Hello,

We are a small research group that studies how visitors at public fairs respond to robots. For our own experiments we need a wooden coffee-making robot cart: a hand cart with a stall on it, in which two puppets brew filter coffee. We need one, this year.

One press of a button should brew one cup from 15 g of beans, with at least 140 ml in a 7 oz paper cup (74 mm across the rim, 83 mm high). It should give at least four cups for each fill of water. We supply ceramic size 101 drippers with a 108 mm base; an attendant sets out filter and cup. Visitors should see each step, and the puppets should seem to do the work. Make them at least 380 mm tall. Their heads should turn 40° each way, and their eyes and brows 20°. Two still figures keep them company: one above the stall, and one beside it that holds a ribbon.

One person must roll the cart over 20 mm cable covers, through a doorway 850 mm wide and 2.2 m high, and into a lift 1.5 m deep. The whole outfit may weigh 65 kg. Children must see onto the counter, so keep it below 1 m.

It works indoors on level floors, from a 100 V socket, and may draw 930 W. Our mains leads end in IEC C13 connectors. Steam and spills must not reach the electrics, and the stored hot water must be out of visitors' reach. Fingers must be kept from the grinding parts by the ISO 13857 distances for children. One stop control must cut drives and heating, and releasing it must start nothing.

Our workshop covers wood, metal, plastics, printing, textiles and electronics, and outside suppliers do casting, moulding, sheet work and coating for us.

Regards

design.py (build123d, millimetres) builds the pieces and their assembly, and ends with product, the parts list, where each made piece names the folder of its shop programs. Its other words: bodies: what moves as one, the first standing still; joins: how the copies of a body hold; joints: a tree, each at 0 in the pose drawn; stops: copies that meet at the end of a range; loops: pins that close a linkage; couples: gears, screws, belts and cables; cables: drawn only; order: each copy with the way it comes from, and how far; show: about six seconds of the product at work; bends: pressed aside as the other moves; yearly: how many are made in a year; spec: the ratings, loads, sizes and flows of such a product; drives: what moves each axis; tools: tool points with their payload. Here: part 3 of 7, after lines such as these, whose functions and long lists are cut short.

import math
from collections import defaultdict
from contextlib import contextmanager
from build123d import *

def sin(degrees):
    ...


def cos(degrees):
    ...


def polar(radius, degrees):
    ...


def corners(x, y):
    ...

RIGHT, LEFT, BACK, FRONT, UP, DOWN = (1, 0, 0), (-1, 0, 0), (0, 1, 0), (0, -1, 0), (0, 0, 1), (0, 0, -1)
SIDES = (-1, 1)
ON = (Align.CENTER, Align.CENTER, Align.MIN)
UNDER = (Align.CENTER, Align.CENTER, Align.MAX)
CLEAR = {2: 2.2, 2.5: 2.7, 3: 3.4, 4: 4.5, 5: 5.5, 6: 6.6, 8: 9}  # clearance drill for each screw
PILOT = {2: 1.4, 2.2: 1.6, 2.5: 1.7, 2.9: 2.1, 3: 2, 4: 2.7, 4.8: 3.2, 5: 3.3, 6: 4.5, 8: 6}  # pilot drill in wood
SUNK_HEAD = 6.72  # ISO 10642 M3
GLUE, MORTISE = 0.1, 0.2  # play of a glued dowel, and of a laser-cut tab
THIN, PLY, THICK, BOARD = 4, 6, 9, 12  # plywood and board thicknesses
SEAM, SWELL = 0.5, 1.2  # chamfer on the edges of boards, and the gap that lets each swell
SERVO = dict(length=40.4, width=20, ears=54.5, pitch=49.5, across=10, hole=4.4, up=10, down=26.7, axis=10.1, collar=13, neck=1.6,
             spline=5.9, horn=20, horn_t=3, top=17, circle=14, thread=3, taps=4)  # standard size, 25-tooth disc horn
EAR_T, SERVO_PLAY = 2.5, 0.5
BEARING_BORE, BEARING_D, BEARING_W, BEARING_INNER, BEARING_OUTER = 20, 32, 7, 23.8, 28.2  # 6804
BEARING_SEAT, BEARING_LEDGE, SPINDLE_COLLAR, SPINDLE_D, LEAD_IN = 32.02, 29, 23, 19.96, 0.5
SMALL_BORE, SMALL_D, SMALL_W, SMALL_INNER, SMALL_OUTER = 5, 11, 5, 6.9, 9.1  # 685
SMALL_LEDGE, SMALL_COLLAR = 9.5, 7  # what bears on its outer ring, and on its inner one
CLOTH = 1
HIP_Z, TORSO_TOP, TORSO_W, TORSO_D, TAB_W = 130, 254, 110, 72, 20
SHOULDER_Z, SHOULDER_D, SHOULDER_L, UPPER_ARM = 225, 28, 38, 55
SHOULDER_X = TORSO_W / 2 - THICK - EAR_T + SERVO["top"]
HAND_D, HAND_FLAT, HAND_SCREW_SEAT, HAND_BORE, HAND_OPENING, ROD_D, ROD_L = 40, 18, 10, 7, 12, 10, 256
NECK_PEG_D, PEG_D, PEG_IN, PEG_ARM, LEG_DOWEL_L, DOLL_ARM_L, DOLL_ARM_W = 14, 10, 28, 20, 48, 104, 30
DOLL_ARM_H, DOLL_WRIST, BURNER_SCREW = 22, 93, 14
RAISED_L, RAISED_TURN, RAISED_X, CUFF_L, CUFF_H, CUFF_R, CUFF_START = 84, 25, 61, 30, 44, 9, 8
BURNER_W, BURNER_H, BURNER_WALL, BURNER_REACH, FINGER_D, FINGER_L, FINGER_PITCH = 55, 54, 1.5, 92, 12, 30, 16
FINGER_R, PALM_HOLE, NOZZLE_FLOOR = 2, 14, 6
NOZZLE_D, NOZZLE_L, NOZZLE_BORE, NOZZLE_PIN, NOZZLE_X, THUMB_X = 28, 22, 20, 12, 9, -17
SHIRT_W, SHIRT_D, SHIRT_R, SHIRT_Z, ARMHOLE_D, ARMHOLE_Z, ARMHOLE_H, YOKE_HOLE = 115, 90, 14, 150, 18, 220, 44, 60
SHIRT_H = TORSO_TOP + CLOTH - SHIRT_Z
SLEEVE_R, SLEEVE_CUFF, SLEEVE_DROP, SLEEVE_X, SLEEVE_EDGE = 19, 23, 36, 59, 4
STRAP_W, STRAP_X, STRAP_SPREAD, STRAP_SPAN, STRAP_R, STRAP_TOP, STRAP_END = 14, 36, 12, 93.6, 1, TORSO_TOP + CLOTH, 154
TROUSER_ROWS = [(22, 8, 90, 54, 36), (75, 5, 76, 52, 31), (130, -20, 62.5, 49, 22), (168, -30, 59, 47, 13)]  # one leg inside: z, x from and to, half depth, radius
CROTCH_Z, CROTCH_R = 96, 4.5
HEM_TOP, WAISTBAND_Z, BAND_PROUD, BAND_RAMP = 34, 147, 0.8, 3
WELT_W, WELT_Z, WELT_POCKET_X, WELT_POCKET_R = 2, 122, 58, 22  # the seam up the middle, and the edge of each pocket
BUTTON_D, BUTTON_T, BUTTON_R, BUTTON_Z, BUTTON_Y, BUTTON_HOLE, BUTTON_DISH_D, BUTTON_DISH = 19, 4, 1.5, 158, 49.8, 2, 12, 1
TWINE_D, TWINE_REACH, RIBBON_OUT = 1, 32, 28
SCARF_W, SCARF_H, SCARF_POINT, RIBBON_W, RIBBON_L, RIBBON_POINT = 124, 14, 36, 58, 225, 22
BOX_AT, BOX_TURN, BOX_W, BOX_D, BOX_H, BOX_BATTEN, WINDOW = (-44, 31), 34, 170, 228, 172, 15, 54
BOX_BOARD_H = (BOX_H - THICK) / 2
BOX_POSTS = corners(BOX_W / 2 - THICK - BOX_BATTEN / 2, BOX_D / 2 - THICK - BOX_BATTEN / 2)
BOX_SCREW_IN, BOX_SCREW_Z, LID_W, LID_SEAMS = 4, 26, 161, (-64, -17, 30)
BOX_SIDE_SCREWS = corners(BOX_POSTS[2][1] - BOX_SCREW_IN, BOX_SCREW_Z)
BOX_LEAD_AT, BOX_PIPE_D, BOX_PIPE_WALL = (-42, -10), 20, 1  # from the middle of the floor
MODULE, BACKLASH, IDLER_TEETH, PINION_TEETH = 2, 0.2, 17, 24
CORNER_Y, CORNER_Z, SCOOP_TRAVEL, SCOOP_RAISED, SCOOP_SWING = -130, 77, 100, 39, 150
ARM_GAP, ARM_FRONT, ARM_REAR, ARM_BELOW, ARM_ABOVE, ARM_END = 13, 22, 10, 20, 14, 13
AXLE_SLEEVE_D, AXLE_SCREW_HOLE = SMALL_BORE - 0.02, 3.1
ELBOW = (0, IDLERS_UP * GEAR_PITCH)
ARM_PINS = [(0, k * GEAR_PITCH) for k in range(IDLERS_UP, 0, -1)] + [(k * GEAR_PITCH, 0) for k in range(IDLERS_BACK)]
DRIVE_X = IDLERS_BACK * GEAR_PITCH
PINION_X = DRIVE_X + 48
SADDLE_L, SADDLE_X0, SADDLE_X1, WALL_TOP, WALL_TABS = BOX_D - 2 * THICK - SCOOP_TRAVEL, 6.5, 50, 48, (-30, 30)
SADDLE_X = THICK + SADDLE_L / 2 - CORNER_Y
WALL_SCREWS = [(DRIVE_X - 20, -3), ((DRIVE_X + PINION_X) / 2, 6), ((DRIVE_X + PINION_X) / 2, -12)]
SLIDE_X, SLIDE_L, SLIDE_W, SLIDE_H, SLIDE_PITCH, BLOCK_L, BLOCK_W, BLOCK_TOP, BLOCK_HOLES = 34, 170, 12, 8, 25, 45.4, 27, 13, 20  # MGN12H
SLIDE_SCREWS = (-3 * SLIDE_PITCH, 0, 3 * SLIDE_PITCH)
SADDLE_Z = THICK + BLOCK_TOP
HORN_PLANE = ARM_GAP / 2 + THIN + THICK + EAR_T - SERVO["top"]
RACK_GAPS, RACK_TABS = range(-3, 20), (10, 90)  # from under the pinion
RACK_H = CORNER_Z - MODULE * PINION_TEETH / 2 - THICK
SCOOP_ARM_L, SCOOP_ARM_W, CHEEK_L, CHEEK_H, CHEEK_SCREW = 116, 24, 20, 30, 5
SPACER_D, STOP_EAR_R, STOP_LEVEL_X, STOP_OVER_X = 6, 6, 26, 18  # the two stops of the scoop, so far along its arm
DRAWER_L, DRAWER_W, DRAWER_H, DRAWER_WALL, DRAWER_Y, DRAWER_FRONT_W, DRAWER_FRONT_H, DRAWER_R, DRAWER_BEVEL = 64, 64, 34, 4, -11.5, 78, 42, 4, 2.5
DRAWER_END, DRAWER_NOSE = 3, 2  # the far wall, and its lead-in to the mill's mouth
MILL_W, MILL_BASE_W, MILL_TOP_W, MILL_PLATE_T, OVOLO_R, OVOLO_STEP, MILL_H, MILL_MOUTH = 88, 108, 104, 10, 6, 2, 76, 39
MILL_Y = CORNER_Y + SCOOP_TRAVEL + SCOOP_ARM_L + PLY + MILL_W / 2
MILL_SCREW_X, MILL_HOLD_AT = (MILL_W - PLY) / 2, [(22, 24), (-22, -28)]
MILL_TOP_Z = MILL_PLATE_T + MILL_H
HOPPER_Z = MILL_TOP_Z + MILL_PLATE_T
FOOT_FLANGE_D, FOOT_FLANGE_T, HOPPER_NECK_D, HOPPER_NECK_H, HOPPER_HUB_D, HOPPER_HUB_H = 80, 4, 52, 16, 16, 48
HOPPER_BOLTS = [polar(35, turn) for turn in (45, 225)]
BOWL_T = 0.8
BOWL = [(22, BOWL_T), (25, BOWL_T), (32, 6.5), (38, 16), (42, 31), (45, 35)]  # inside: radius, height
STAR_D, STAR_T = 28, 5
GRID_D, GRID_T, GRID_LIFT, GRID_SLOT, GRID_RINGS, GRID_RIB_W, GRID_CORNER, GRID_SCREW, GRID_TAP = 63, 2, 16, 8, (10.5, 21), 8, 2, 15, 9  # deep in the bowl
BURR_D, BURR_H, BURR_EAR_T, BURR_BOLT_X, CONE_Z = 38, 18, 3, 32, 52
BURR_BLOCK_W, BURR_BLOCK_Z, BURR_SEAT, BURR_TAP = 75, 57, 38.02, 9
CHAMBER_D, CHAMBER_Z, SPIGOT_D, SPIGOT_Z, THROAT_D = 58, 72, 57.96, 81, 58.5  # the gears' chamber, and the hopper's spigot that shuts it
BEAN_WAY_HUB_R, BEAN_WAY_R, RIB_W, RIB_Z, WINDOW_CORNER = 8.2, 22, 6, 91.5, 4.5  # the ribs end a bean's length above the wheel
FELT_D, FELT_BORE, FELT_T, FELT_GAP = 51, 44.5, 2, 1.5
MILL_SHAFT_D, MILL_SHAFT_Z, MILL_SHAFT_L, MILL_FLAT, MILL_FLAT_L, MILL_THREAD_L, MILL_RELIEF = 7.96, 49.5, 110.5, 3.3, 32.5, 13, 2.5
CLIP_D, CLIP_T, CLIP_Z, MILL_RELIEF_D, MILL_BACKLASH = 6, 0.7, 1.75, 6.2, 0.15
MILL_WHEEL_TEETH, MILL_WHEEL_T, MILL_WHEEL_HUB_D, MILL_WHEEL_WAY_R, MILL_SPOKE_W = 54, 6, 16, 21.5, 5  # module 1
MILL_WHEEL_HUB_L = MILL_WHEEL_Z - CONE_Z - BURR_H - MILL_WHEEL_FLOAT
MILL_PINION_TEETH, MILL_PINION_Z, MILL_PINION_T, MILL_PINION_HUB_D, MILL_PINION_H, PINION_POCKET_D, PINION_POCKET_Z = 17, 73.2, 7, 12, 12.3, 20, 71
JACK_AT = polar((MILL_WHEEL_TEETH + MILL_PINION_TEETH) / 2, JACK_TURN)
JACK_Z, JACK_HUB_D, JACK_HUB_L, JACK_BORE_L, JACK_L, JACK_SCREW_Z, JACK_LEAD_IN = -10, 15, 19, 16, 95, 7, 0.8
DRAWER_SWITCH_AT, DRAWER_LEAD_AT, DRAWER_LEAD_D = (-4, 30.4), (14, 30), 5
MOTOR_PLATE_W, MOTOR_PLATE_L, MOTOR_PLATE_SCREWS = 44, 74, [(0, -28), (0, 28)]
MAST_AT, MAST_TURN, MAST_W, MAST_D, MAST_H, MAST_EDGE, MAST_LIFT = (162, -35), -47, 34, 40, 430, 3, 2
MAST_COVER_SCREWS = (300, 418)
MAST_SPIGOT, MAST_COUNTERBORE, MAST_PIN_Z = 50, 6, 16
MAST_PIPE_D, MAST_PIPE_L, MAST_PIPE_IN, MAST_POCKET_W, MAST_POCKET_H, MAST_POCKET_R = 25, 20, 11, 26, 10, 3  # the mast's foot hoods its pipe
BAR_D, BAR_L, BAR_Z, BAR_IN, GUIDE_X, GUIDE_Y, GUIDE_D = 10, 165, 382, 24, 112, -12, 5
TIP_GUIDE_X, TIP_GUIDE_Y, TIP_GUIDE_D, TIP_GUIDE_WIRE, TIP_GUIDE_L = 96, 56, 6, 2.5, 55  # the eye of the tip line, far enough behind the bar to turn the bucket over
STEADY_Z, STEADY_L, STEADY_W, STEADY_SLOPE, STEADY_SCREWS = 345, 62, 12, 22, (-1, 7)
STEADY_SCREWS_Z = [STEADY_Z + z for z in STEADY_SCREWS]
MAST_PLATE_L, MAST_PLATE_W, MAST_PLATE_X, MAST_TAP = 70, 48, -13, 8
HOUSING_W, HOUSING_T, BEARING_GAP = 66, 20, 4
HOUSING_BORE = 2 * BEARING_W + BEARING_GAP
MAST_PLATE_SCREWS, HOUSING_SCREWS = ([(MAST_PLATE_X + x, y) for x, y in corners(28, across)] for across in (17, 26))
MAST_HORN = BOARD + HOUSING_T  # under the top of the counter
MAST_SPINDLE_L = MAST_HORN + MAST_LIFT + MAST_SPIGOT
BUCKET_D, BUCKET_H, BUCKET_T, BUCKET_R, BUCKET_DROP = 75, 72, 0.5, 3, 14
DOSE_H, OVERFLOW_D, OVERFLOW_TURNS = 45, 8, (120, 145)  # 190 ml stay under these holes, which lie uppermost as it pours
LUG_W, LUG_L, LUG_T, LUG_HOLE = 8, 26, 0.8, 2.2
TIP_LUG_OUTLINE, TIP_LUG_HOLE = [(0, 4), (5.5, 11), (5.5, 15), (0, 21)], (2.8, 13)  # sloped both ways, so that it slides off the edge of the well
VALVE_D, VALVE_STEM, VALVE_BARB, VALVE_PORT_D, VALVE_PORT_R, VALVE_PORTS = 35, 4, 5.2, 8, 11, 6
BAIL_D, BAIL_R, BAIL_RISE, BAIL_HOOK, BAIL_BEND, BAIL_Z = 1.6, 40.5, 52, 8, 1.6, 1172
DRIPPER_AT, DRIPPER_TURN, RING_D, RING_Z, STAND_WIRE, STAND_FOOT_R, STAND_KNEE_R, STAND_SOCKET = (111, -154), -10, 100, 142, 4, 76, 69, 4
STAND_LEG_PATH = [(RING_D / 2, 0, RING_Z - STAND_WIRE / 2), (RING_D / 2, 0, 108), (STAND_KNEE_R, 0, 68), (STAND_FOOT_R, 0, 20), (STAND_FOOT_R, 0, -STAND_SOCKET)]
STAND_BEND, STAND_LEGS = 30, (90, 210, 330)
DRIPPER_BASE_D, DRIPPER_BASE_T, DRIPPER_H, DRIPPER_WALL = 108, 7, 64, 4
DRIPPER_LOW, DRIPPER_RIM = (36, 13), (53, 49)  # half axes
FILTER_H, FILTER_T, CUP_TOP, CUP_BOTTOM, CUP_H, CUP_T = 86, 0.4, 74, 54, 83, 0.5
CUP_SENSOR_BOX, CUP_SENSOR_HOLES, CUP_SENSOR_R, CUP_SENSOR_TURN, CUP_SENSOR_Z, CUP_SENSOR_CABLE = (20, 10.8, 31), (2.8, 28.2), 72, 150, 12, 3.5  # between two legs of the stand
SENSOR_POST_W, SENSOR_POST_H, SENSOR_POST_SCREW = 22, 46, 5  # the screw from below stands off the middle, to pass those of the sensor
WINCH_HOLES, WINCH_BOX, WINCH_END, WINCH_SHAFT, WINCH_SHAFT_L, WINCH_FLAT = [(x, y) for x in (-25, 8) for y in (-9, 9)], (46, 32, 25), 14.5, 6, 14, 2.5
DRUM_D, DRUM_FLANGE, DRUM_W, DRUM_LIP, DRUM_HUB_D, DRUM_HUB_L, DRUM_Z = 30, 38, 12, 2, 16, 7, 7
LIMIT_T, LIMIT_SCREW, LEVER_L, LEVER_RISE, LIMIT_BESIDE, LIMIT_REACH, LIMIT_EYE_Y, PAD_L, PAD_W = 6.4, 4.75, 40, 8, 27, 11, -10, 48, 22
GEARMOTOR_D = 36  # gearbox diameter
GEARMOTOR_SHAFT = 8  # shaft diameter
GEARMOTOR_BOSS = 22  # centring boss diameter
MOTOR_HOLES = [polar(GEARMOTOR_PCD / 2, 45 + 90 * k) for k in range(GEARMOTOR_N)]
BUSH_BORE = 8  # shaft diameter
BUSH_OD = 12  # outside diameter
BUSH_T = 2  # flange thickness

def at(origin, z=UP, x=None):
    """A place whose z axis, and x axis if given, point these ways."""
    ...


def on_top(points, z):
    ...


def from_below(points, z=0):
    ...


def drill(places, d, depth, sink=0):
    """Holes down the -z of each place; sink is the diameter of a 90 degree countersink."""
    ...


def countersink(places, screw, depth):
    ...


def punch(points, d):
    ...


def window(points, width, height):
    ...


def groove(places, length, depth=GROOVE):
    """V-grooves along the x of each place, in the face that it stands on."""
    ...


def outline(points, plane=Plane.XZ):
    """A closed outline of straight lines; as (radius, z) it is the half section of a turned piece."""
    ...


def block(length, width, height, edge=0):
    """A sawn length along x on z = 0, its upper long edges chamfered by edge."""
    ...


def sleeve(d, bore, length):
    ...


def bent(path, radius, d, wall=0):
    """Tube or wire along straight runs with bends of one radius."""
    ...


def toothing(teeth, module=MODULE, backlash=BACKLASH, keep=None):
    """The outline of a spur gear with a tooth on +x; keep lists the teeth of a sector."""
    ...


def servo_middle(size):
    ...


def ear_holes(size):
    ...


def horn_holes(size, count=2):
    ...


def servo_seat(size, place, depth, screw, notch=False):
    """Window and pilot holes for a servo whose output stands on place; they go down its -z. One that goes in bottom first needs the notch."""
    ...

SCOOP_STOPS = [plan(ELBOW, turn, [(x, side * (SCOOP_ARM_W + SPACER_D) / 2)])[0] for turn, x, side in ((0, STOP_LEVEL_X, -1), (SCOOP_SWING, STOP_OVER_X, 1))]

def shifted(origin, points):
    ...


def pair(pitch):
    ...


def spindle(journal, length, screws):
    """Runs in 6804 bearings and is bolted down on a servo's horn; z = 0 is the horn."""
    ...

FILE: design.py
def doll_arm(burner):
    """x runs from the shoulder to the wrist; its peg comes from -z."""
    with BuildPart() as arm:
        with BuildSketch():
            with Locations((DOLL_WRIST, 0)):
                Rectangle(DOLL_ARM_L, DOLL_ARM_H, align=(Align.MAX, Align.CENTER))
        extrude(amount=DOLL_ARM_W)
        drill(from_below([(0, 0)]), PEG_D + GLUE, PEG_ARM)
        if burner:
            countersink(from_below([(BURNER_REACH - BURNER_SCREW, 0)]), 3, DOLL_ARM_W)
        else:
            drill([at((DOLL_WRIST, 0, DOLL_ARM_W / 2), RIGHT)], PILOT[3], 22)
    return arm.part


def make_doll_arm():
    return doll_arm(False)


def make_burner_arm():
    return doll_arm(True)


def make_raised_arm():
    """Held out sideways along x; its root is mitred to lie against the shirt."""
    root = at((0, 0, 0), (-cos(RAISED_TURN), -sin(RAISED_TURN), 0))
    with BuildPart() as arm:
        Box(2 * RAISED_L, DOLL_ARM_W, DOLL_ARM_H)
        split(bisect_by=Plane(root), keep=Keep.BOTTOM)
        drill([root], PEG_D + GLUE, PEG_ARM)
        drill([at((RAISED_L, 0, 0), RIGHT)], PILOT[3], 22)
    return arm.part


def make_cuff():
    """The sleeve of the raised arm, open along its underside."""
    with BuildPart() as cuff:
        with BuildSketch():
            RectangleRounded(DOLL_ARM_W + 2 * CLOTH, CUFF_H + 2 * CLOTH, CUFF_R + CLOTH)
            RectangleRounded(DOLL_ARM_W, CUFF_H, CUFF_R, mode=Mode.SUBTRACT)
            window([(0, -CUFF_H / 2)], CLOTH, 4 * CLOTH)
        extrude(amount=CUFF_L)
    return cuff.part


def burner_holes(half):
    """Nozzle and thumb on the front, and the screw from the arm; turned over, it serves the other hand."""
    return [at((NOZZLE_X, -half, 0), FRONT), at((THUMB_X, -half, 0), FRONT)], [at((-half, BURNER_SCREW, 0), LEFT)]


def make_burner_case():
    front, inner = burner_holes(BURNER_W / 2)
    with BuildPart() as case:
        with BuildSketch():
            Rectangle(BURNER_W, BURNER_W)
            Rectangle(BURNER_W - 2 * BURNER_WALL, BURNER_W - 2 * BURNER_WALL, mode=Mode.SUBTRACT)
        extrude(amount=BURNER_H / 2, both=True)
        drill(front, NOZZLE_PIN + GLUE, BURNER_WALL)
        drill(inner, CLEAR[3], BURNER_WALL)
    return case.part


PALM_W = BURNER_W - 2 * BURNER_WALL - 2 * GLUE
FINGERS = [(k * FINGER_PITCH, -12) for k in (-1, 0, 1)]


def make_palm():
    front, inner = burner_holes(PALM_W / 2)
    with BuildPart() as palm:
        Box(PALM_W, PALM_W, BURNER_H)
        drill(front, NOZZLE_PIN + GLUE, PALM_HOLE)
        drill(inner, PILOT[3], 16)
        drill(on_top(FINGERS, BURNER_H / 2) + from_below(FINGERS, -BURNER_H / 2), FINGER_D + GLUE, PALM_HOLE)
    return palm.part


def make_finger():
    with BuildPart() as finger:
        Cylinder(FINGER_D / 2, FINGER_L, align=ON)
        fillet(finger.edges().sort_by(Axis.Z)[-1], FINGER_R)
    return finger.part


def make_nozzle():
    with BuildPart() as nozzle:
        revolve(outline([(0, -PALM_HOLE), (NOZZLE_PIN / 2, -PALM_HOLE), (NOZZLE_PIN / 2, 0), (NOZZLE_D / 2, 0), (NOZZLE_D / 2, NOZZLE_L), (0, NOZZLE_L)]))
        drill([Pos(0, 0, NOZZLE_L)], NOZZLE_BORE, NOZZLE_L - NOZZLE_FLOOR)
    return nozzle.part


# ---------------------------------------------------------------- clothes


def make_shirt_half():
    with BuildPart() as shirt:
        with BuildSketch():
            RectangleRounded(SHIRT_W, SHIRT_D, SHIRT_R)
            RectangleRounded(SHIRT_W - 2 * CLOTH, SHIRT_D - 2 * CLOTH, SHIRT_R - CLOTH, mode=Mode.SUBTRACT)
        extrude(amount=SHIRT_H)
        split(bisect_by=Plane.XZ)
        with BuildSketch(Plane.YZ):
            with Locations((0, ARMHOLE_Z - SHIRT_Z)):
                SlotOverall(ARMHOLE_H, 2 * ARMHOLE_D, rotation=90)
        extrude(amount=SHIRT_W, both=True, mode=Mode.SUBTRACT)
    return shirt.part


def make_yoke():
    with BuildPart() as yoke:
        with BuildSketch():
            RectangleRounded(SHIRT_W - 2 * CLOTH, SHIRT_D - 2 * CLOTH, SHIRT_R - CLOTH)
            RectangleRounded(YOKE_HOLE, YOKE_HOLE - 4, 12, mode=Mode.SUBTRACT)
        extrude(amount=CLOTH)
    return yoke.part


SLEEVE_H = SHOULDER_X + SHOULDER_L + THIN - SLEEVE_X


def sleeve_form(cloth, past=0):
    """The round of the shoulder, grown by cloth; x runs down the arm and z outward. past carries it on beyond cuff and seam."""
    flare = (SLEEVE_CUFF - SLEEVE_R) / SLEEVE_DROP
    radius, end = SLEEVE_R + cloth, SLEEVE_DROP + 2 * SLEEVE_EDGE + past
    with BuildPart() as form:
        with BuildSketch(Plane.XY.offset(-past)):
            Circle(radius)
            with Locations((end, 0)):
                Circle(radius + flare * end)
            near = [polar(radius, side * (90 + math.degrees(math.asin(flare)))) for side in SIDES]
            far = [(x * (1 + flare * end / radius) + end, y * (1 + flare * end / radius)) for x, y in near]
            Polygon(near[0], far[0], far[1], near[1], align=None)
        extrude(amount=SLEEVE_H + cloth + past)
        fillet(form.edges().group_by(Axis.Z)[-1], SLEEVE_EDGE + cloth)
    return form.part


def make_sleeve():
    with BuildPart() as piece:
        add(sleeve_form(CLOTH))
        add(sleeve_form(0), mode=Mode.SUBTRACT)
        split(bisect_by=Plane.YZ.offset(SLEEVE_DROP), keep=Keep.BOTTOM)
    return piece.part


def trouser_form(cloth, past=0):
    """One leg up to the waist, grown by cloth; past carries it on beyond hem and waist."""
    with BuildPart() as leg:
        for z, x0, x1, depth, radius in TROUSER_ROWS:
            with BuildSketch(Plane.XY.offset(z)):
                with Locations(((x0 + x1) / 2, 0)):
                    RectangleRounded(x1 - x0 + 2 * cloth, 2 * (depth + cloth), radius + cloth)
        loft()
        if past:
            extrude(leg.faces().sort_by(Axis.Z)[0], amount=past)
            extrude(leg.faces().sort_by(Axis.Z)[-1], amount=past)
    return leg.part


def trouser_leg(cloth, past=0):
    """That form with its hem, waistband, middle seam and pockets' edges, which stand proud, and cut out at the crotch."""
    with BuildPart() as leg:
        plain, proud = trouser_form(cloth, past), trouser_form(cloth + BAND_PROUD, past)
        for z, keep, toward in ((HEM_TOP, Keep.BOTTOM, 1), (WAISTBAND_Z, Keep.TOP, -1)):
            band = proud.split(Plane.XY.offset(z), keep)
            plain = plain.split(Plane.XY.offset(z + toward * BAND_RAMP), Keep.TOP if toward > 0 else Keep.BOTTOM)
            add(band)
            loft([band.faces().sort_by(Axis.Z)[min(0, -toward)], plain.faces().sort_by(Axis.Z)[min(0, toward)]])
        add(plain)
        half = WELT_W / 2 + cloth
        with BuildSketch(Plane.XZ, mode=Mode.PRIVATE) as welts:
            with Locations((WELT_POCKET_X, WAISTBAND_Z + BAND_RAMP)):
                Circle(WELT_POCKET_R + half)
                Circle(WELT_POCKET_R - half, mode=Mode.SUBTRACT)
                Rectangle(2 * WELT_POCKET_R, 2 * WELT_POCKET_R, align=Align.MAX, mode=Mode.INTERSECT)
            with Locations((0, WELT_Z)):
                Rectangle(2 * half, WAISTBAND_Z + BAND_RAMP - WELT_Z, align=(Align.CENTER, Align.MIN))
        add(trouser_form(cloth + BAND_PROUD / 2) & extrude(welts.sketch, amount=TORSO_D, both=True, mode=Mode.PRIVATE))
        with BuildSketch(Plane.XZ):
            SlotCenterToCenter(2 * CROTCH_Z, 2 * (CROTCH_R + CLOTH - cloth), rotation=90)
        extrude(amount=TORSO_D, both=True, mode=Mode.SUBTRACT)
    return leg.part


def make_trouser_half():
    with BuildPart() as half:
        add(trouser_leg(CLOTH))
        add(trouser_leg(0), mode=Mode.SUBTRACT)
        split(bisect_by=Plane.YZ)
        split(bisect_by=Plane.XZ)
        mirror(about=Plane.YZ)
    return half.part


def make_strap():
    """It leans out from the waist to the shoulder, toward +x; z = 0 is the shoulder."""
    drop, half = STRAP_TOP - STRAP_END, STRAP_W / 2
    with BuildPart() as strap:
        with BuildSketch(Plane.YZ):
            with Locations((0, -drop)):
                RectangleRounded(STRAP_SPAN + 2 * CLOTH, 2 * (drop + CLOTH), STRAP_R + CLOTH)
                RectangleRounded(STRAP_SPAN, 2 * drop, STRAP_R, mode=Mode.SUBTRACT)
        extrude(amount=2 * STRAP_W + STRAP_SPREAD, both=True)
        edge = [(0, -drop), (STRAP_SPREAD, -STRAP_R), (STRAP_SPREAD, 2 * CLOTH)]
        extrude(outline([(x + half, z) for x, z in edge] + [(x - half, z) for x, z in edge[::-1]]), amount=STRAP_SPAN, both=True, mode=Mode.INTERSECT)
    return strap.part


def make_button():
    with BuildPart() as button:
        Cylinder(BUTTON_D / 2, BUTTON_T, align=ON)
        fillet(button.edges().sort_by(Axis.Z)[-1], BUTTON_R)
        drill([Pos(0, 0, BUTTON_T)], BUTTON_DISH_D, BUTTON_DISH)
        drill(on_top(pair(2.5), BUTTON_T), BUTTON_HOLE, BUTTON_T)
    return button.part


def make_neckerchief():
    with BuildPart() as scarf:
        with BuildSketch():
            with BuildLine():
                Polyline((-SCARF_W / 2, -SCARF_H), (-SCARF_W / 2, 0), (SCARF_W / 2, 0), (SCARF_W / 2, -SCARF_H))
                ThreePointArc((SCARF_W / 2, -SCARF_H), (0, -SCARF_POINT), (-SCARF_W / 2, -SCARF_H))
            make_face()
        extrude(amount=CLOTH)
    return scarf.part


def make_ribbon():
    half = RIBBON_W / 2
    with BuildPart() as ribbon:
        with BuildSketch():
            Polygon((-half, -RIBBON_L), (half, -RIBBON_L), (half, -RIBBON_POINT / 2), (0, RIBBON_POINT / 2), (-half, -RIBBON_POINT / 2), align=None)
            punch([(0, 0)], 3)
        extrude(amount=CLOTH)
    return ribbon.part


TWINE_RISE = (ROD_D + GLUE - TWINE_D) / 2


def make_twine():
    """A loop through a hand's cross hole and round its -y side; the ribbon hangs on it."""
    back, far = -HAND_D / 2 - TWINE_D / 2, -(HAND_D + TWINE_D) / 2
    with BuildPart() as twine:
        with BuildLine() as line:
            FilletPolyline((back, -TWINE_RISE), (TWINE_REACH, -TWINE_RISE), (TWINE_REACH, far), (back, far), radius=1.5, close=True)
        with BuildSketch(Plane((0, -TWINE_RISE, 0), z_dir=RIGHT)):
            Circle(TWINE_D / 2)
        sweep(path=line.wire())
    return twine.part

# ---------------------------------------------------------------- dark box and scoop arm


def make_box_floor():
    with BuildPart() as floor:
        with BuildSketch():
            Rectangle(BOX_W - 2 * THICK, BOX_D - 2 * THICK)
            punch([BOX_LEAD_AT], BOX_PIPE_D + 1)
            window([(HORN_PLANE - PLY / 2, CORNER_Y + PINION_X + y - BOX_D / 2) for y in RACK_TABS], PLY + 2 * MORTISE, TAB_W + MORTISE)
        extrude(amount=THICK)
        drill(on_top(BOX_POSTS, THICK), CLEAR[4], THICK)
        drill(on_top([(SLIDE_X, y) for y in SLIDE_SCREWS], THICK), PILOT[2.9], THICK)
    return floor.part


BOX_BATTEN_L = BOX_H - 2 * THICK
BOX_ROWS = (BOX_BOARD_H / 2, 1.5 * BOX_BOARD_H)


def make_box_batten():
    with BuildPart() as batten:
        Box(BOX_BATTEN, BOX_BATTEN, BOX_BATTEN_L, align=ON)
        drill([at((BOX_BATTEN / 2, -BOX_SCREW_IN, z + side * BOX_SCREW_Z - THICK), RIGHT) for z in BOX_ROWS for side in SIDES], PILOT[2.5], BOX_BATTEN)
        drill([Pos(0, 0, BOX_BATTEN_L)], PILOT[2.5], 14)
        drill(from_below([(0, 0)]), PILOT[4], 22)
    return batten.part


def make_box_side():
    with BuildPart() as board:
        add(block(BOX_D - 2 * THICK, BOX_BOARD_H - SWELL, THICK, SEAM))
        countersink(on_top(BOX_SIDE_SCREWS, THICK), 2.5, THICK)
    return board.part


def make_box_front():
    with BuildPart() as board:
        with BuildSketch():
            Rectangle(BOX_W, BOX_BOARD_H, align=(Align.CENTER, Align.MIN))
            window([(0, 0)], WINDOW, WINDOW)
        extrude(amount=THICK)
    return board.part


def make_box_back():
    return block(BOX_W, 2 * BOX_BOARD_H, THICK)


def make_box_lid():
    mill = (0, MILL_Y - BOX_D / 2)
    jack = shifted(mill, [JACK_AT])[0]
    with BuildPart() as lid:
        with BuildSketch():
            Rectangle(LID_W, BOX_D)
            punch([jack], GEARMOTOR_D)
        extrude(amount=THICK)
        groove([Pos(x, 0, THICK) * Rot(0, 0, 90) for x in LID_SEAMS], BOX_D)
        drill(on_top(shifted(mill, [DRAWER_LEAD_AT]), THICK), DRAWER_LEAD_D, THICK)
        countersink(on_top(BOX_POSTS, THICK), 2.5, THICK)
        countersink(from_below(shifted(mill, MILL_HOLD_AT)), 3, THICK)
        drill(from_below(shifted(jack, MOTOR_PLATE_SCREWS)), PILOT[2.9], 8)
    return lid.part


def make_rack():
    """y = 0 is the pitch line, and x = 0 the middle of a gap."""
    pitch, slope = math.pi * MODULE, sin(20) / cos(20)
    half = pitch / 4 + BACKLASH / 4
    first, last = (RACK_GAPS[0] - 1) * pitch, (RACK_GAPS[-1] + 1) * pitch
    gap = outline([(-half + 1.25 * MODULE * slope, -1.25 * MODULE), (half - 1.25 * MODULE * slope, -1.25 * MODULE), (half + MODULE * slope, MODULE), (-half - MODULE * slope, MODULE)], Plane.XY)
    with BuildPart() as rack:
        with BuildSketch():
            with Locations((first, -RACK_H)):
                Rectangle(last - first, RACK_H + MODULE, align=Align.MIN)
            with Locations(*[(x, -RACK_H) for x in RACK_TABS]):
                Rectangle(TAB_W, THICK - 1, align=(Align.CENTER, Align.MAX))
            with Locations(*[(k * pitch, 0) for k in RACK_GAPS]):
                add(gap, mode=Mode.SUBTRACT)
        extrude(amount=PLY)
    return rack.part


def make_saddle():
    """Lies on the rail's block, whose middle is the origin; its ends are the stops of the slide."""
    wall = ARM_GAP / 2 + THIN + THICK / 2 - SLIDE_X
    with BuildPart() as saddle:
        with BuildSketch():
            with Locations((SADDLE_X0 - SLIDE_X, 0)):
                Rectangle(SADDLE_X1 - SADDLE_X0, SADDLE_L, align=(Align.MIN, Align.CENTER))
            window([(wall, y) for y in WALL_TABS], THICK + MORTISE, TAB_W + MORTISE)
        extrude(amount=THICK)
        drill(on_top(corners(BLOCK_HOLES / 2, BLOCK_HOLES / 2), THICK), CLEAR[3], THICK)
    return saddle.part


def make_servo_wall():
    foot = SADDLE_Z + THICK - CORNER_Z
    with BuildPart() as wall:
        with BuildSketch():
            with Locations((SADDLE_X, foot)):
                Rectangle(SADDLE_L - 6, WALL_TOP - foot, align=(Align.CENTER, Align.MIN))
            with Locations(*[(SADDLE_X + x, foot) for x in WALL_TABS]):
                Rectangle(TAB_W, THICK - 1, align=(Align.CENTER, Align.MAX))
        extrude(amount=THICK)
        for x in (DRIVE_X, PINION_X):
            servo_seat(SERVO, Pos(x, 0, THICK) * Rot(0, 0, -90), THICK, 2.9)
        drill(from_below(WALL_SCREWS), PILOT[3], THICK)
    return wall.part


def arm_plate(tail):
    """One side of the L; the origin is the axle in its corner."""
    top = ELBOW[1] + ARM_END
    with BuildSketch() as sketch:
        Polygon((-ARM_FRONT, -ARM_BELOW), (tail, -ARM_BELOW), (tail, ARM_ABOVE), (ARM_REAR, ARM_ABOVE), (ARM_REAR, top), (-ARM_FRONT, top), align=None)
        fillet(sketch.vertices().group_by(Axis.Y)[-1], 4)
        punch(ARM_PINS, AXLE_SCREW_HOLE)
    return sketch.sketch


def make_left_arm_plate():
    with BuildPart() as plate:
        extrude(arm_plate(ARM_PINS[-1][0] + ARM_END), amount=THIN)
    return plate.part


def make_right_arm_plate():
    with BuildPart() as plate:
        with BuildSketch():
            add(arm_plate(PINION_X + 2 * ARM_END))
            for (x, y), edge in zip(SCOOP_STOPS, (ARM_REAR, -ARM_FRONT)):  # an ear for each stop
                with Locations(((x + edge) / 2, y)):
                    SlotCenterToCenter(abs(x - edge), 2 * STOP_EAR_R)
            punch(SCOOP_STOPS, AXLE_SCREW_HOLE)
        extrude(amount=THIN)
        drill(on_top([(DRIVE_X, 0), (PINION_X, 0)], THIN), SERVO["horn"] + 1, THIN)
        countersink(from_below(WALL_SCREWS), 3, THIN)
    return plate.part


IDLER_SEAT = (BOARD + SMALL_W) / 2


def make_idler():
    """The floor of its seat sets the bearing square, in the middle of the teeth."""
    with BuildPart() as gear:
        extrude(toothing(IDLER_TEETH), amount=BOARD)
        drill([Pos(0, 0, BOARD)], SMALL_LEDGE, BOARD)
        drill([Pos(0, 0, BOARD)], SMALL_D + GLUE, IDLER_SEAT)
    return gear.part


def horn_gear(teeth):
    with BuildPart() as gear:
        extrude(toothing(teeth), amount=PLY)
        drill(on_top(horn_holes(SERVO), PLY), 3.2, PLY)
    return gear.part


def make_drive_gear():
    return horn_gear(IDLER_TEETH)


def make_slide_pinion():
    return horn_gear(PINION_TEETH)


def make_axle_sleeve():
    return sleeve(AXLE_SLEEVE_D, AXLE_SCREW_HOLE, ARM_GAP)


def make_axle_spacer():
    return sleeve(SMALL_COLLAR, SMALL_BORE + 0.1, (ARM_GAP - SMALL_W) / 2)


def make_axle_shim():
    return sleeve(SMALL_COLLAR, SMALL_BORE + 0.1, (ARM_GAP - BOARD) / 2)


CHEEK_SCREWS = [(SCOOP_ARM_L - CHEEK_L / 2, side * CHEEK_SCREW) for side in SIDES]


def make_scoop_arm():
    with BuildPart() as arm:
        with BuildSketch():
            add(toothing(IDLER_TEETH, keep=range(3, IDLER_TEETH - 2)))
            Rectangle(SCOOP_ARM_L, SCOOP_ARM_W, align=(Align.MIN, Align.CENTER))
        extrude(amount=BOARD)
        drill([Pos(0, 0, BOARD)], SMALL_LEDGE, BOARD)
        drill(on_top([(0, 0)], BOARD) + from_below([(0, 0)]), SMALL_D + GLUE, SMALL_W)
        drill(on_top(CHEEK_SCREWS, BOARD), PILOT[2], BOARD)
        drill([at((SCOOP_ARM_L, 0, BOARD / 2), RIGHT)], PILOT[2.5], 16)
    return arm.part


def make_cheek():
    with BuildPart() as cheek:
        Box(CHEEK_L, CHEEK_H, THIN, align=ON)
        countersink(on_top([(0, y) for _, y in CHEEK_SCREWS], THIN), 2, THIN)
    return cheek.part


def make_drawer_front():
    """y runs up from the line of the arm."""
    with BuildPart() as front:
        with Locations((0, DRAWER_Y - DRAWER_H / 2)):
            Box(DRAWER_FRONT_W, DRAWER_FRONT_H, PLY, align=(Align.CENTER, Align.MIN, Align.MIN))
        chamfer(front.edges().group_by(Axis.Z)[0], DRAWER_BEVEL)
        countersink([Pos(0, 0, PLY)], 2.5, PLY)
    return front.part


def make_drawer():
    """Open toward -x, where its front closes it."""
    with BuildPart() as drawer:
        with Locations((DRAWER_L / 2, 0)):
            Box(DRAWER_L, DRAWER_W, DRAWER_H, align=ON)
        chamfer(drawer.edges().filter_by(Axis.Y).group_by(Axis.X)[-1], DRAWER_NOSE)
        with BuildSketch(Plane.XY.offset(DRAWER_WALL)):
            RectangleRounded(2 * (DRAWER_L - DRAWER_END), DRAWER_W - 2 * DRAWER_WALL, DRAWER_R + 1)
        extrude(amount=DRAWER_H, mode=Mode.SUBTRACT)
    return drawer.part


# ---------------------------------------------------------------- mill


def mill_plate(width):
    """With an ovolo all round."""
    with BuildPart() as plate:
        Box(width, width, MILL_PLATE_T - OVOLO_STEP, align=ON)
        fillet(plate.edges().group_by(Axis.Z)[-1], OVOLO_R)
        Box(width - 2 * OVOLO_R, width - 2 * OVOLO_R, MILL_PLATE_T, align=ON)
    return plate.part


def make_mill_base():
    with BuildPart() as base:
        add(mill_plate(MILL_BASE_W))
        drill(on_top([JACK_AT], MILL_PLATE_T), JACK_HUB_D + 1, MILL_PLATE_T)
        drill(on_top([DRAWER_LEAD_AT], MILL_PLATE_T), DRAWER_LEAD_D, MILL_PLATE_T)
        drill(on_top(shifted(DRAWER_SWITCH_AT, pair(LIMIT_SCREW)), MILL_PLATE_T), PILOT[2.2], 8)
        countersink(from_below(pair(MILL_SCREW_X)), 2, MILL_PLATE_T)
        drill(from_below(MILL_HOLD_AT), PILOT[3], 8)
    return base.part


def make_mill_top():
    with BuildPart() as top:
        add(mill_plate(MILL_TOP_W))
        drill([Pos(0, 0, MILL_PLATE_T)], THROAT_D, MILL_PLATE_T)
        drill(on_top(HOPPER_BOLTS, MILL_PLATE_T), CLEAR[3], MILL_PLATE_T)
        countersink(on_top(corners(MILL_SCREW_X, 26), MILL_PLATE_T), 2, MILL_PLATE_T)
    return top.part


def make_mill_side():
    """x runs from front to back, y up."""
    with BuildPart() as side:
        Box(MILL_W, MILL_H, PLY, align=(Align.CENTER, Align.MIN, Align.CENTER))
        drill([at((0, 0, 0), FRONT)] + [at((x, MILL_H, 0), BACK) for x, _ in pair(26)], PILOT[2], 12)
    return side.part


def make_mill_back():
    return block(MILL_W - 2 * PLY, MILL_H, PLY)


def make_mill_front():
    return block(MILL_W - 2 * PLY, MILL_H - MILL_MOUTH, PLY)


HOPPER_FOOT = [(FOOT_FLANGE_D / 2, 0), (FOOT_FLANGE_D / 2, FOOT_FLANGE_T), (HOPPER_NECK_D / 2 + 2, FOOT_FLANGE_T), (HOPPER_NECK_D / 2, FOOT_FLANGE_T + 4),
               (HOPPER_NECK_D / 2, HOPPER_NECK_H), (HOPPER_HUB_D / 2, HOPPER_NECK_H), (HOPPER_HUB_D / 2, HOPPER_HUB_H)]
SPIGOT_L, RIB_DROP = HOPPER_Z - SPIGOT_Z, HOPPER_Z - RIB_Z


def bean_ways(inner, outer, ribs, rib_w, corner=WINDOW_CORNER):
    """The windows between a hub and a rim."""
    with BuildSketch() as sketch:
        Circle(outer)
        Circle(inner, mode=Mode.SUBTRACT)
        with PolarLocations(0, ribs):
            Rectangle(2 * outer, rib_w, align=(Align.MIN, Align.CENTER), mode=Mode.SUBTRACT)
        fillet(sketch.vertices(), corner)
    return sketch.sketch


def make_hopper_foot():
    """Its spigot centres the spindle's bushes in the burr housing, and shuts the gears' chamber."""
    r = SPIGOT_D / 2
    with BuildPart() as piece:
        revolve(outline([(BUSH_OD / 2, BUSH_T - SPIGOT_L), (HOPPER_HUB_D / 2, BUSH_T - SPIGOT_L), (HOPPER_HUB_D / 2, -RIB_DROP), (FELT_BORE / 2, -RIB_DROP), (FELT_BORE / 2, -SPIGOT_L),
                         (r - LEAD_IN, -SPIGOT_L), (r, LEAD_IN - SPIGOT_L), (r, 0), *HOPPER_FOOT, (BUSH_OD / 2, HOPPER_HUB_H)]))
        extrude(Pos(0, 0, -RIB_DROP) * bean_ways(BEAN_WAY_HUB_R, BEAN_WAY_R, 2, RIB_W), amount=HOPPER_NECK_H + RIB_DROP, mode=Mode.SUBTRACT)
        drill(on_top(HOPPER_BOLTS, FOOT_FLANGE_T), CLEAR[3], FOOT_FLANGE_T)
        drill(on_top(pair(GRID_SCREW), HOPPER_NECK_H), 3, GRID_TAP)  # M3
        drill(on_top(pair(GRID_SCREW), HOPPER_NECK_H), 2.5, GRID_TAP + 2)
    return piece.part


def make_finger_grid():
    """Passes beans and no finger: no gap is over 8, and it stands 50 above the wheel, where ISO 13857 asks 40 for children."""
    with BuildPart() as grid:
        with BuildSketch():
            Circle(GRID_D / 2)
            for inner in GRID_RINGS:
                add(bean_ways(inner, inner + GRID_SLOT, 4, GRID_RIB_W, GRID_CORNER), mode=Mode.SUBTRACT)
            punch([(0, 0)], HOPPER_HUB_D + 0.3)
            punch(pair(GRID_SCREW), CLEAR[3])
        extrude(amount=GRID_T)
    return grid.part


BURR_BLOCK_H = MILL_TOP_Z - BURR_BLOCK_Z


def make_burr_housing():
    """Hangs under z = 0. The seats of ring burr, hopper foot and pinion bush are bored in one set-up."""
    with BuildPart() as housing:
        Box(BURR_BLOCK_W, BURR_BLOCK_W, BURR_BLOCK_H, align=UNDER)
        drill([Pos(0, 0, 0)], CHAMBER_D, MILL_TOP_Z - CHAMBER_Z)
        drill([Pos(0, 0, 0)], BURR_SEAT, BURR_BLOCK_H)
        drill([Pos(*JACK_AT)], PINION_POCKET_D, MILL_TOP_Z - PINION_POCKET_Z)
        drill([Pos(*JACK_AT)], BUSH_OD, BURR_BLOCK_H)
        taps = on_top(HOPPER_BOLTS, 0) + from_below(pair(BURR_BOLT_X), -BURR_BLOCK_H)
        drill(taps, 3, BURR_TAP)  # M3
        drill(taps, 2.5, BURR_TAP + 2)
    return housing.part


def make_felt_seal():
    """One on each face of the wheel keeps the beans from the teeth, and their food-grade grease from the beans."""
    return sleeve(FELT_D, FELT_BORE, FELT_T)


def bowl_line():
    """The inside of the bowl: a flat foot, a round belly and a lip."""
    with BuildLine(Plane.XZ) as line:
        FilletPolyline(*BOWL, radius=5)
    return line.wire()


def make_bowl():
    with BuildPart() as bowl:
        with BuildSketch(Plane.XZ):
            with BuildLine():
                FilletPolyline(*BOWL, radius=5)
                offset(amount=BOWL_T, side=Side.RIGHT, closed=True)
            make_face()
        revolve()
    return bowl.part


def make_mill_spindle():
    """The star nut sets it from 0.5 higher to 2.5 lower, and so the burrs from 0.3 to 1.1 apart; its flat slides in the wheel, which stays between its felts."""
    r, neck = MILL_SHAFT_D / 2, MILL_SHAFT_L - MILL_THREAD_L
    with BuildPart() as shaft:
        revolve(outline([(0, 0), (r - 0.4, 0), (r, 0.4), (r, CLIP_Z), (CLIP_D / 2, CLIP_Z), (CLIP_D / 2, CLIP_Z + CLIP_T + 0.05), (r, CLIP_Z + CLIP_T + 0.05),
                         (r, neck - MILL_RELIEF), (MILL_RELIEF_D / 2, neck - MILL_RELIEF), (MILL_RELIEF_D / 2, neck), (4, neck), (4, MILL_SHAFT_L - 0.8), (3.2, MILL_SHAFT_L), (0, MILL_SHAFT_L)]))
        with Locations((MILL_FLAT, 0, 0)):
            Box(MILL_SHAFT_D, MILL_SHAFT_D, MILL_FLAT_L, align=(Align.MIN, Align.CENTER, Align.MIN), mode=Mode.SUBTRACT)
    return shaft.part


def flatted_bore():
    """Takes the spindle and its flat."""
    with BuildSketch() as sketch:
        Circle(BUSH_BORE / 2)
        window([(MILL_FLAT + 0.03 + BUSH_BORE / 2, 0)], BUSH_BORE, BUSH_BORE)
    return sketch.sketch


def make_mill_wheel():
    """Lies over the burrs, and floats on the spindle's flat; the beans fall between its spokes, which stir them."""
    with BuildPart() as wheel:
        with BuildSketch():
            add(toothing(MILL_WHEEL_TEETH, 1, MILL_BACKLASH))
            add(bean_ways(MILL_WHEEL_HUB_D / 2, MILL_WHEEL_WAY_R, 3, MILL_SPOKE_W), mode=Mode.SUBTRACT)
        extrude(amount=MILL_WHEEL_T)
        Cylinder(MILL_WHEEL_HUB_D / 2, MILL_WHEEL_HUB_L, align=UNDER)
        extrude(flatted_bore(), amount=MILL_WHEEL_T, both=True, mode=Mode.SUBTRACT)
    return wheel.part


def make_mill_pinion():
    with BuildPart() as pinion:
        extrude(toothing(MILL_PINION_TEETH, 1, MILL_BACKLASH), amount=MILL_PINION_T)
        Cylinder(MILL_PINION_HUB_D / 2, MILL_PINION_H, align=ON)
        extrude(flatted_bore(), amount=MILL_PINION_H, mode=Mode.SUBTRACT)
    return pinion.part


JACK_FLAT_Z = MILL_PINION_Z - JACK_Z


def make_jack_shaft():
    """Rises from the motor, past the corner of the drawer, into the pinion."""
    with BuildPart() as shaft:
        Cylinder(MILL_SHAFT_D / 2, JACK_L, align=ON)
        chamfer(shaft.edges().sort_by(Axis.Z)[-1], JACK_LEAD_IN)
        Cylinder(JACK_HUB_D / 2, JACK_HUB_L, align=ON)
        with Locations((MILL_FLAT, 0, JACK_FLAT_Z)):
            Box(MILL_SHAFT_D, MILL_SHAFT_D, JACK_L, align=(Align.MIN, Align.CENTER, Align.MIN), mode=Mode.SUBTRACT)
        drill(from_below([(0, 0)]), GEARMOTOR_SHAFT + 0.02, JACK_BORE_L)
        drill([at((JACK_HUB_D / 2, 0, JACK_SCREW_Z), RIGHT)], 3, JACK_HUB_D / 2)  # M3
    return shaft.part


def make_star_nut():
    with BuildPart() as nut:
        with BuildSketch():
            Circle(STAR_D / 2)
            punch([polar(STAR_D / 2 + 1, 60 * k) for k in range(6)], 9)
        extrude(amount=STAR_T)
        drill([Pos(0, 0, STAR_T)], 8, STAR_T)  # M8
    return nut.part


def make_ring_burr():
    """Hangs under z = 0; its two ears are at the outlet."""
    with BuildPart() as ring:
        Cylinder(BURR_D / 2, BURR_H, align=UNDER)
        with Locations((0, 0, -BURR_H)):
            Box(2 * BURR_BOLT_X + 9, 14, BURR_EAR_T, align=ON)
        revolve(outline([(0, 0), (17, 0), (14, -11), (15, -BURR_H), (0, -BURR_H)]), mode=Mode.SUBTRACT)
        with PolarLocations(14, 12):
            Box(3, 2, 2 * BURR_H, rotation=(0, 0, 30), mode=Mode.SUBTRACT)
        drill(from_below(pair(BURR_BOLT_X), -BURR_H), CLEAR[3], BURR_EAR_T)
    return ring.part


def make_cone_burr():
    with BuildPart() as cone:
        revolve(outline([(0, 0), (14.6, 0), (14.6, 2), (12.5, 9), (7, BURR_H), (0, BURR_H)]))
        with Locations(*[Rot(0, 0, 72 * k) * Pos(13, 0, 13) * Rot(20, -20, 0) for k in range(5)]):
            Cylinder(3.5, 18, mode=Mode.SUBTRACT)
        extrude(flatted_bore(), amount=BURR_H, mode=Mode.SUBTRACT)
    return cone.part


def make_motor_plate():
    with BuildPart() as plate:
        with BuildSketch():
            RectangleRounded(MOTOR_PLATE_W, MOTOR_PLATE_L, 6)
            punch([(0, 0)], GEARMOTOR_BOSS + 0.2)
        extrude(amount=PLY)
        drill(on_top(MOTOR_HOLES + MOTOR_PLATE_SCREWS, PLY), 3.2, PLY)
    return plate.part


def flatted_shaft(d, inside, length, flat, flat_length):
    with BuildPart() as shaft:
        with Locations((0, 0, -inside)):
            Cylinder(d / 2, inside + length, align=ON)
        with Locations((flat, 0, length)):
            Box(d, d, flat_length, align=(Align.MIN, Align.CENTER, Align.MAX), mode=Mode.SUBTRACT)
    return shaft.part


# ---------------------------------------------------------------- post, bucket and dripper


MAST_SECTION = [(-MAST_D / 2 + MAST_EDGE, -MAST_W / 2), (MAST_D / 2 - PLY, -MAST_W / 2), (MAST_D / 2 - PLY, MAST_W / 2), (-MAST_D / 2 + MAST_EDGE, MAST_W / 2),
                (-MAST_D / 2, MAST_W / 2 - MAST_EDGE), (-MAST_D / 2, -MAST_W / 2 + MAST_EDGE)]


def make_mast():
    """The bar points along +x; the cover lies on that side."""
    face = MAST_D / 2 - PLY
    with BuildPart() as mast:
        extrude(outline(MAST_SECTION, Plane.XY), amount=MAST_H)
        with BuildSketch(Plane.YZ.offset(-MAST_POCKET_W / 2)):
            RectangleRounded(MAST_POCKET_W, 2 * MAST_POCKET_H, MAST_POCKET_R)
        extrude(amount=MAST_D, mode=Mode.SUBTRACT)
        drill(from_below([(0, 0)]), SPINDLE_COLLAR + GLUE, MAST_SPIGOT)
        drill([at((face, 0, BAR_Z), RIGHT)], BAR_D + GLUE, BAR_IN - PLY)
        drill([at((face, 0, z), RIGHT) for z in (*MAST_COVER_SCREWS, *STEADY_SCREWS_Z)], PILOT[2.5], 16)
        drill([at((face, 0, MAST_PIN_Z), RIGHT)], PILOT[2.5], MAST_D - PLY)
    return mast.part


def make_mast_cover():
    """x runs up from the foot of the mast."""
    with BuildPart() as cover:
        with Locations((MAST_H / 2, 0)):
            add(block(MAST_H, MAST_W, PLY, MAST_EDGE))
        countersink(on_top([(z, 0) for z in (MAST_PIN_Z, *MAST_COVER_SCREWS)], PLY), 2.5, PLY)
        drill([Pos(z, 0, PLY) for z in STEADY_SCREWS_Z], CLEAR[2.5], PLY)
        drill([Pos(BAR_Z, 0, PLY)], BAR_D + GLUE, PLY)
    return cover.part


def make_bar():
    with BuildPart() as bar:
        Cylinder(BAR_D / 2, BAR_L + BAR_IN, align=ON)
        for x, screw in ((GUIDE_X, 2), (TIP_GUIDE_X, TIP_GUIDE_WIRE)):
            drill([at((0, -BAR_D / 2, BAR_IN + x - MAST_D / 2), FRONT)], PILOT[screw], BAR_D)
    return bar.part


def screw_eye(bore, wire, length):
    """The ring lies flat round the origin, the shank along +y."""
    with BuildPart() as eye:
        Torus((bore + wire) / 2 + 0.05, wire / 2 + 0.05)
        with Locations(at((0, (bore + wire) / 2, 0), BACK)):
            Cylinder(wire / 2, length, align=ON)
    return eye.part


def make_guide_eye():
    return screw_eye(GUIDE_D, 2, 12)


def make_tip_eye():
    return screw_eye(TIP_GUIDE_D, TIP_GUIDE_WIRE, TIP_GUIDE_L)


def make_steady():
    """A fender that keeps the swinging bucket off the mast; x points away from the mast, y up."""
    tip = polar(STEADY_L, STEADY_SLOPE - 90)
    with BuildPart() as steady:
        with BuildSketch():
            Polygon((0, STEADY_W), (0, -STEADY_W), (tip[0], tip[1]), (tip[0] + STEADY_W / 2, tip[1] + 2), (STEADY_W / 2 + 2, -STEADY_W / 2), (STEADY_W / 2 + 2, STEADY_W), align=None)
        extrude(amount=THICK)
        countersink([at((STEADY_W / 2 + 2, y, THICK / 2), RIGHT) for y in STEADY_SCREWS], 2.5, STEADY_W)
    return steady.part


def make_mast_spindle():
    with BuildPart() as piece:
        add(spindle(HOUSING_T, MAST_SPINDLE_L, 2))
        chamfer(piece.faces().sort_by(Axis.Z)[-1].outer_wire().edges(), LEAD_IN)
        drill(on_top(horn_holes(SERVO), MAST_SPINDLE_L), MAST_COUNTERBORE, MAST_SPINDLE_L - MAST_HORN)
        drill([at((0, SPINDLE_COLLAR / 2, MAST_HORN + MAST_LIFT + MAST_PIN_Z), BACK)], 2.55, SPINDLE_COLLAR)
    return piece.part


def make_mast_housing():
    """Both bearings lie in one bore, which the counter closes."""
    with BuildPart() as housing:
        with Locations((MAST_PLATE_X, 0)):
            Box(MAST_PLATE_L, HOUSING_W, HOUSING_T, align=ON)
        drill([Pos(0, 0, HOUSING_T)], BEARING_LEDGE, HOUSING_T)
        drill([Pos(0, 0, HOUSING_T)], BEARING_SEAT, HOUSING_BORE, BEARING_SEAT + 2 * LEAD_IN)
        countersink(from_below(HOUSING_SCREWS), 4, HOUSING_T)
        drill(from_below(MAST_PLATE_SCREWS), 3, MAST_TAP)  # M3
        drill(from_below(MAST_PLATE_SCREWS), 2.5, MAST_TAP + 2)
    return housing.part


def make_bearing_spacer():
    return sleeve(BEARING_D - 0.2, BEARING_LEDGE, BEARING_GAP)


def make_mast_servo_plate():
    with BuildPart() as plate:
        with BuildSketch():
            with Locations((MAST_PLATE_X, 0)):
                RectangleRounded(MAST_PLATE_L, MAST_PLATE_W, 5)
        extrude(amount=BOARD)
        servo_seat(SERVO, Pos(0, 0, BOARD), BOARD, 2.9, notch=True)
        drill(from_below(MAST_PLATE_SCREWS), CLEAR[3], BOARD, SUNK_HEAD)
    return plate.part


def make_bucket():
    with BuildPart() as bucket:
        Cylinder(BUCKET_D / 2, BUCKET_H, align=ON)
        fillet(bucket.edges().sort_by(Axis.Z)[0], BUCKET_R + BUCKET_T)
        offset(amount=-BUCKET_T, openings=bucket.faces().sort_by(Axis.Z)[-1])
        drill(from_below([(0, 0)]), VALVE_STEM, BUCKET_T)
        drill(from_below([polar(VALVE_PORT_R, 360 * k / VALVE_PORTS) for k in range(VALVE_PORTS)]), VALVE_PORT_D, BUCKET_T)
        drill([Rot(0, 0, turn) * at((BUCKET_D / 2, 0, DOSE_H + OVERFLOW_D / 2), RIGHT) for turn in OVERFLOW_TURNS], OVERFLOW_D, BUCKET_R)
    return bucket.part


def make_foot_valve():
    """An umbrella over the ports in the bucket's floor."""
    r, stem, barb = VALVE_D / 2, VALVE_STEM / 2, VALVE_BARB / 2
    with BuildPart() as valve:
        revolve(outline([(0, -3), (stem - 0.4, -3), (barb, -0.6), (barb, 0), (stem, 0), (stem, 2), (r - 1, BUCKET_T), (r, BUCKET_T), (r, BUCKET_T + 0.5), (2 * stem, 3.3), (0, 3.3)]))
    return valve.part


def make_tip_lug():
    """It stands on edge on the bucket's wall: x points outward, y up from the base."""
    with BuildPart() as lug:
        with BuildSketch():
            Polygon(*TIP_LUG_OUTLINE, align=None)
            punch([TIP_LUG_HOLE], LUG_HOLE)
        extrude(amount=LUG_T)
    return lug.part


def make_lug():
    with BuildPart() as lug:
        with BuildSketch():
            with Locations((0, LUG_W / 2 - LUG_L / 2)):
                SlotOverall(LUG_L, LUG_W, rotation=90)
            punch([(0, 0)], LUG_HOLE)
        extrude(amount=LUG_T)
    return lug.part


def make_bail():
    """The origin lies between its hooks."""
    rise = BAIL_RISE - BAIL_R
    with BuildPart() as bail:
        with BuildLine(Plane.XZ) as line:
            for side in SIDES:
                FilletPolyline((side * (BAIL_R - BAIL_HOOK), 0), (side * BAIL_R, 0), (side * BAIL_R, rise), radius=BAIL_BEND)
            ThreePointArc((-BAIL_R, rise), (0, BAIL_RISE), (BAIL_R, rise))
        with BuildSketch(Plane.YZ.offset(BAIL_HOOK - BAIL_R)):
            Circle(BAIL_D / 2)
        sweep(path=line.wire())
    return bail.part


DRUM_L = 2 * (DRUM_HUB_L + DRUM_LIP) + DRUM_W
_half = [(DRUM_HUB_D / 2, 0), (DRUM_HUB_D / 2, DRUM_HUB_L), (DRUM_FLANGE / 2, DRUM_HUB_L), (DRUM_FLANGE / 2, DRUM_HUB_L + DRUM_LIP), (DRUM_D / 2, DRUM_HUB_L + DRUM_LIP)]
DRUM_SECTION = _half + [(r, DRUM_L - z) for r, z in _half[::-1]]
DRUM_SCREWS_Z = (DRUM_HUB_L / 2, DRUM_L - DRUM_HUB_L / 2)


def make_drum():
    """One hub takes the motor's shaft, the other that of the potentiometer."""
    with BuildPart() as drum:
        revolve(outline([(WINCH_SHAFT / 2, 0), *DRUM_SECTION, (WINCH_SHAFT / 2, DRUM_L)]))
        drill([at((DRUM_HUB_D / 2, 0, z), RIGHT) for z in DRUM_SCREWS_Z], 3, DRUM_HUB_D / 2)  # M3
        drill([Pos(0, (DRUM_D + DRUM_FLANGE) / 4 - 0.2, DRUM_L - DRUM_HUB_L)], 2, DRUM_LIP)  # the line is knotted here
    return drum.part

def make_stand_ring():
    with BuildPart() as ring:
        Torus(RING_D / 2, STAND_WIRE / 2)
    return ring.part


def make_stand_leg():
    return bent(STAND_LEG_PATH, STAND_BEND, STAND_WIRE)


def wedge(inset, low, high):
    """The dripper's funnel between two heights, inset from its outside."""
    with BuildPart() as form:
        for z in (low, high):
            share = (z - DRIPPER_BASE_T) / (DRIPPER_H - DRIPPER_BASE_T)
            with BuildSketch(Plane.XY.offset(z)):
                Ellipse(*(a + (b - a) * share - inset for a, b in zip(DRIPPER_LOW, DRIPPER_RIM)))
        loft()
    return form.part


def make_dripper():
    with BuildPart() as dripper:
        Cylinder(DRIPPER_BASE_D / 2, DRIPPER_BASE_T, align=ON)
        fillet(dripper.edges().sort_by(Axis.Z)[-1], 4)
        Cylinder(RING_D / 2 - STAND_WIRE / 2 - 1, 5, align=UNDER)
        add(wedge(0, DRIPPER_BASE_T - 1, DRIPPER_H))
        with Locations(at((DRIPPER_RIM[0] + 2, 0, DRIPPER_H - 19), FRONT)):
            Torus(17, 4)
        add(wedge(DRIPPER_WALL, DRIPPER_BASE_T + 1, DRIPPER_H + 1), mode=Mode.SUBTRACT)
        drill(on_top([(-16, 0), (0, 0), (16, 0)], DRIPPER_BASE_T + 1), 4, 14)
    return dripper.part


def make_filter():
    with BuildPart() as paper:
        add(wedge(DRIPPER_WALL + 0.1, DRIPPER_BASE_T + 1, FILTER_H))
        add(wedge(DRIPPER_WALL + 0.1 + FILTER_T, DRIPPER_BASE_T + 1 + FILTER_T, FILTER_H + 1), mode=Mode.SUBTRACT)
    return paper.part


def make_cup():
    low, high = CUP_BOTTOM / 2, CUP_TOP / 2
    with BuildPart() as cup:
        revolve(outline([(0, 0), (low, 0), (high, CUP_H - 1.5), (high - CUP_T, CUP_H - 1.5), (low - CUP_T, 2 * CUP_T), (0, 2 * CUP_T)]))
        with Locations((0, 0, CUP_H - 1.5)):
            Torus(high + 0.5, 1.5)
    return cup.part


def make_cup_sensor():
    """Its lens looks along -x; the cable leaves it below."""
    length, width, _ = CUP_SENSOR_BOX
    with BuildPart() as sensor:
        Box(*CUP_SENSOR_BOX, align=ON)
        drill([at((-length / 2, 0, 20), LEFT)], 8, 0.5)
        drill([at((0, -width / 2, z), FRONT) for z in CUP_SENSOR_HOLES], 3.1, width)
    return sensor.part


def make_sensor_post():
    """The cup sensor is screwed to its -y face."""
    with BuildPart() as piece:
        Box(CUP_SENSOR_BOX[0], SENSOR_POST_W, SENSOR_POST_H, align=ON)
        drill([at((0, -SENSOR_POST_W / 2, CUP_SENSOR_Z + z), FRONT) for z in CUP_SENSOR_HOLES], PILOT[2.9], 9)
        drill(from_below([(0, SENSOR_POST_SCREW)]), PILOT[4], 20)
    return piece.part


# ---------------------------------------------------------------- drives and electrics


def servo_case(size):
    """The ears' underside is z = 0, the output stands on the z axis, and the long end points to -x."""
    with BuildPart() as case:
        with Locations((servo_middle(size), 0, -size["down"])):
            Box(size["length"], size["width"], size["up"] + size["down"], align=ON)
        fillet(case.edges().filter_by(Axis.Z), 1)
        with BuildSketch():
            with Locations((servo_middle(size), 0)):
                RectangleRounded(size["ears"], size["width"], 1.5)
            punch(ear_holes(size), size["hole"])
        extrude(amount=EAR_T)
        with Locations((0, 0, size["up"])):
            Cylinder(size["collar"] / 2, size["neck"], align=ON)
        drill([Pos(0, 0, size["up"] + size["neck"])], size["spline"] + 0.05, 8)
    return case.part


def servo_output(size):
    """The splined shaft with its disc horn."""
    collar = size["up"] + size["neck"]
    with BuildPart() as output:
        with Locations((0, 0, collar - 8)):
            Cylinder(size["spline"] / 2, size["top"] - collar + 8, align=ON)
        with Locations((0, 0, size["top"])):
            Cylinder(size["spline"] / 2 + 1.2, size["top"] - collar - 0.3, align=UNDER)
            Cylinder(size["horn"] / 2, size["horn_t"], align=UNDER)
        drill(on_top(horn_holes(size, size["taps"]), size["top"]), size["thread"], size["horn_t"])
    return output.part


def make_servo():
    return servo_case(SERVO)


def make_servo_horn():
    return servo_output(SERVO)
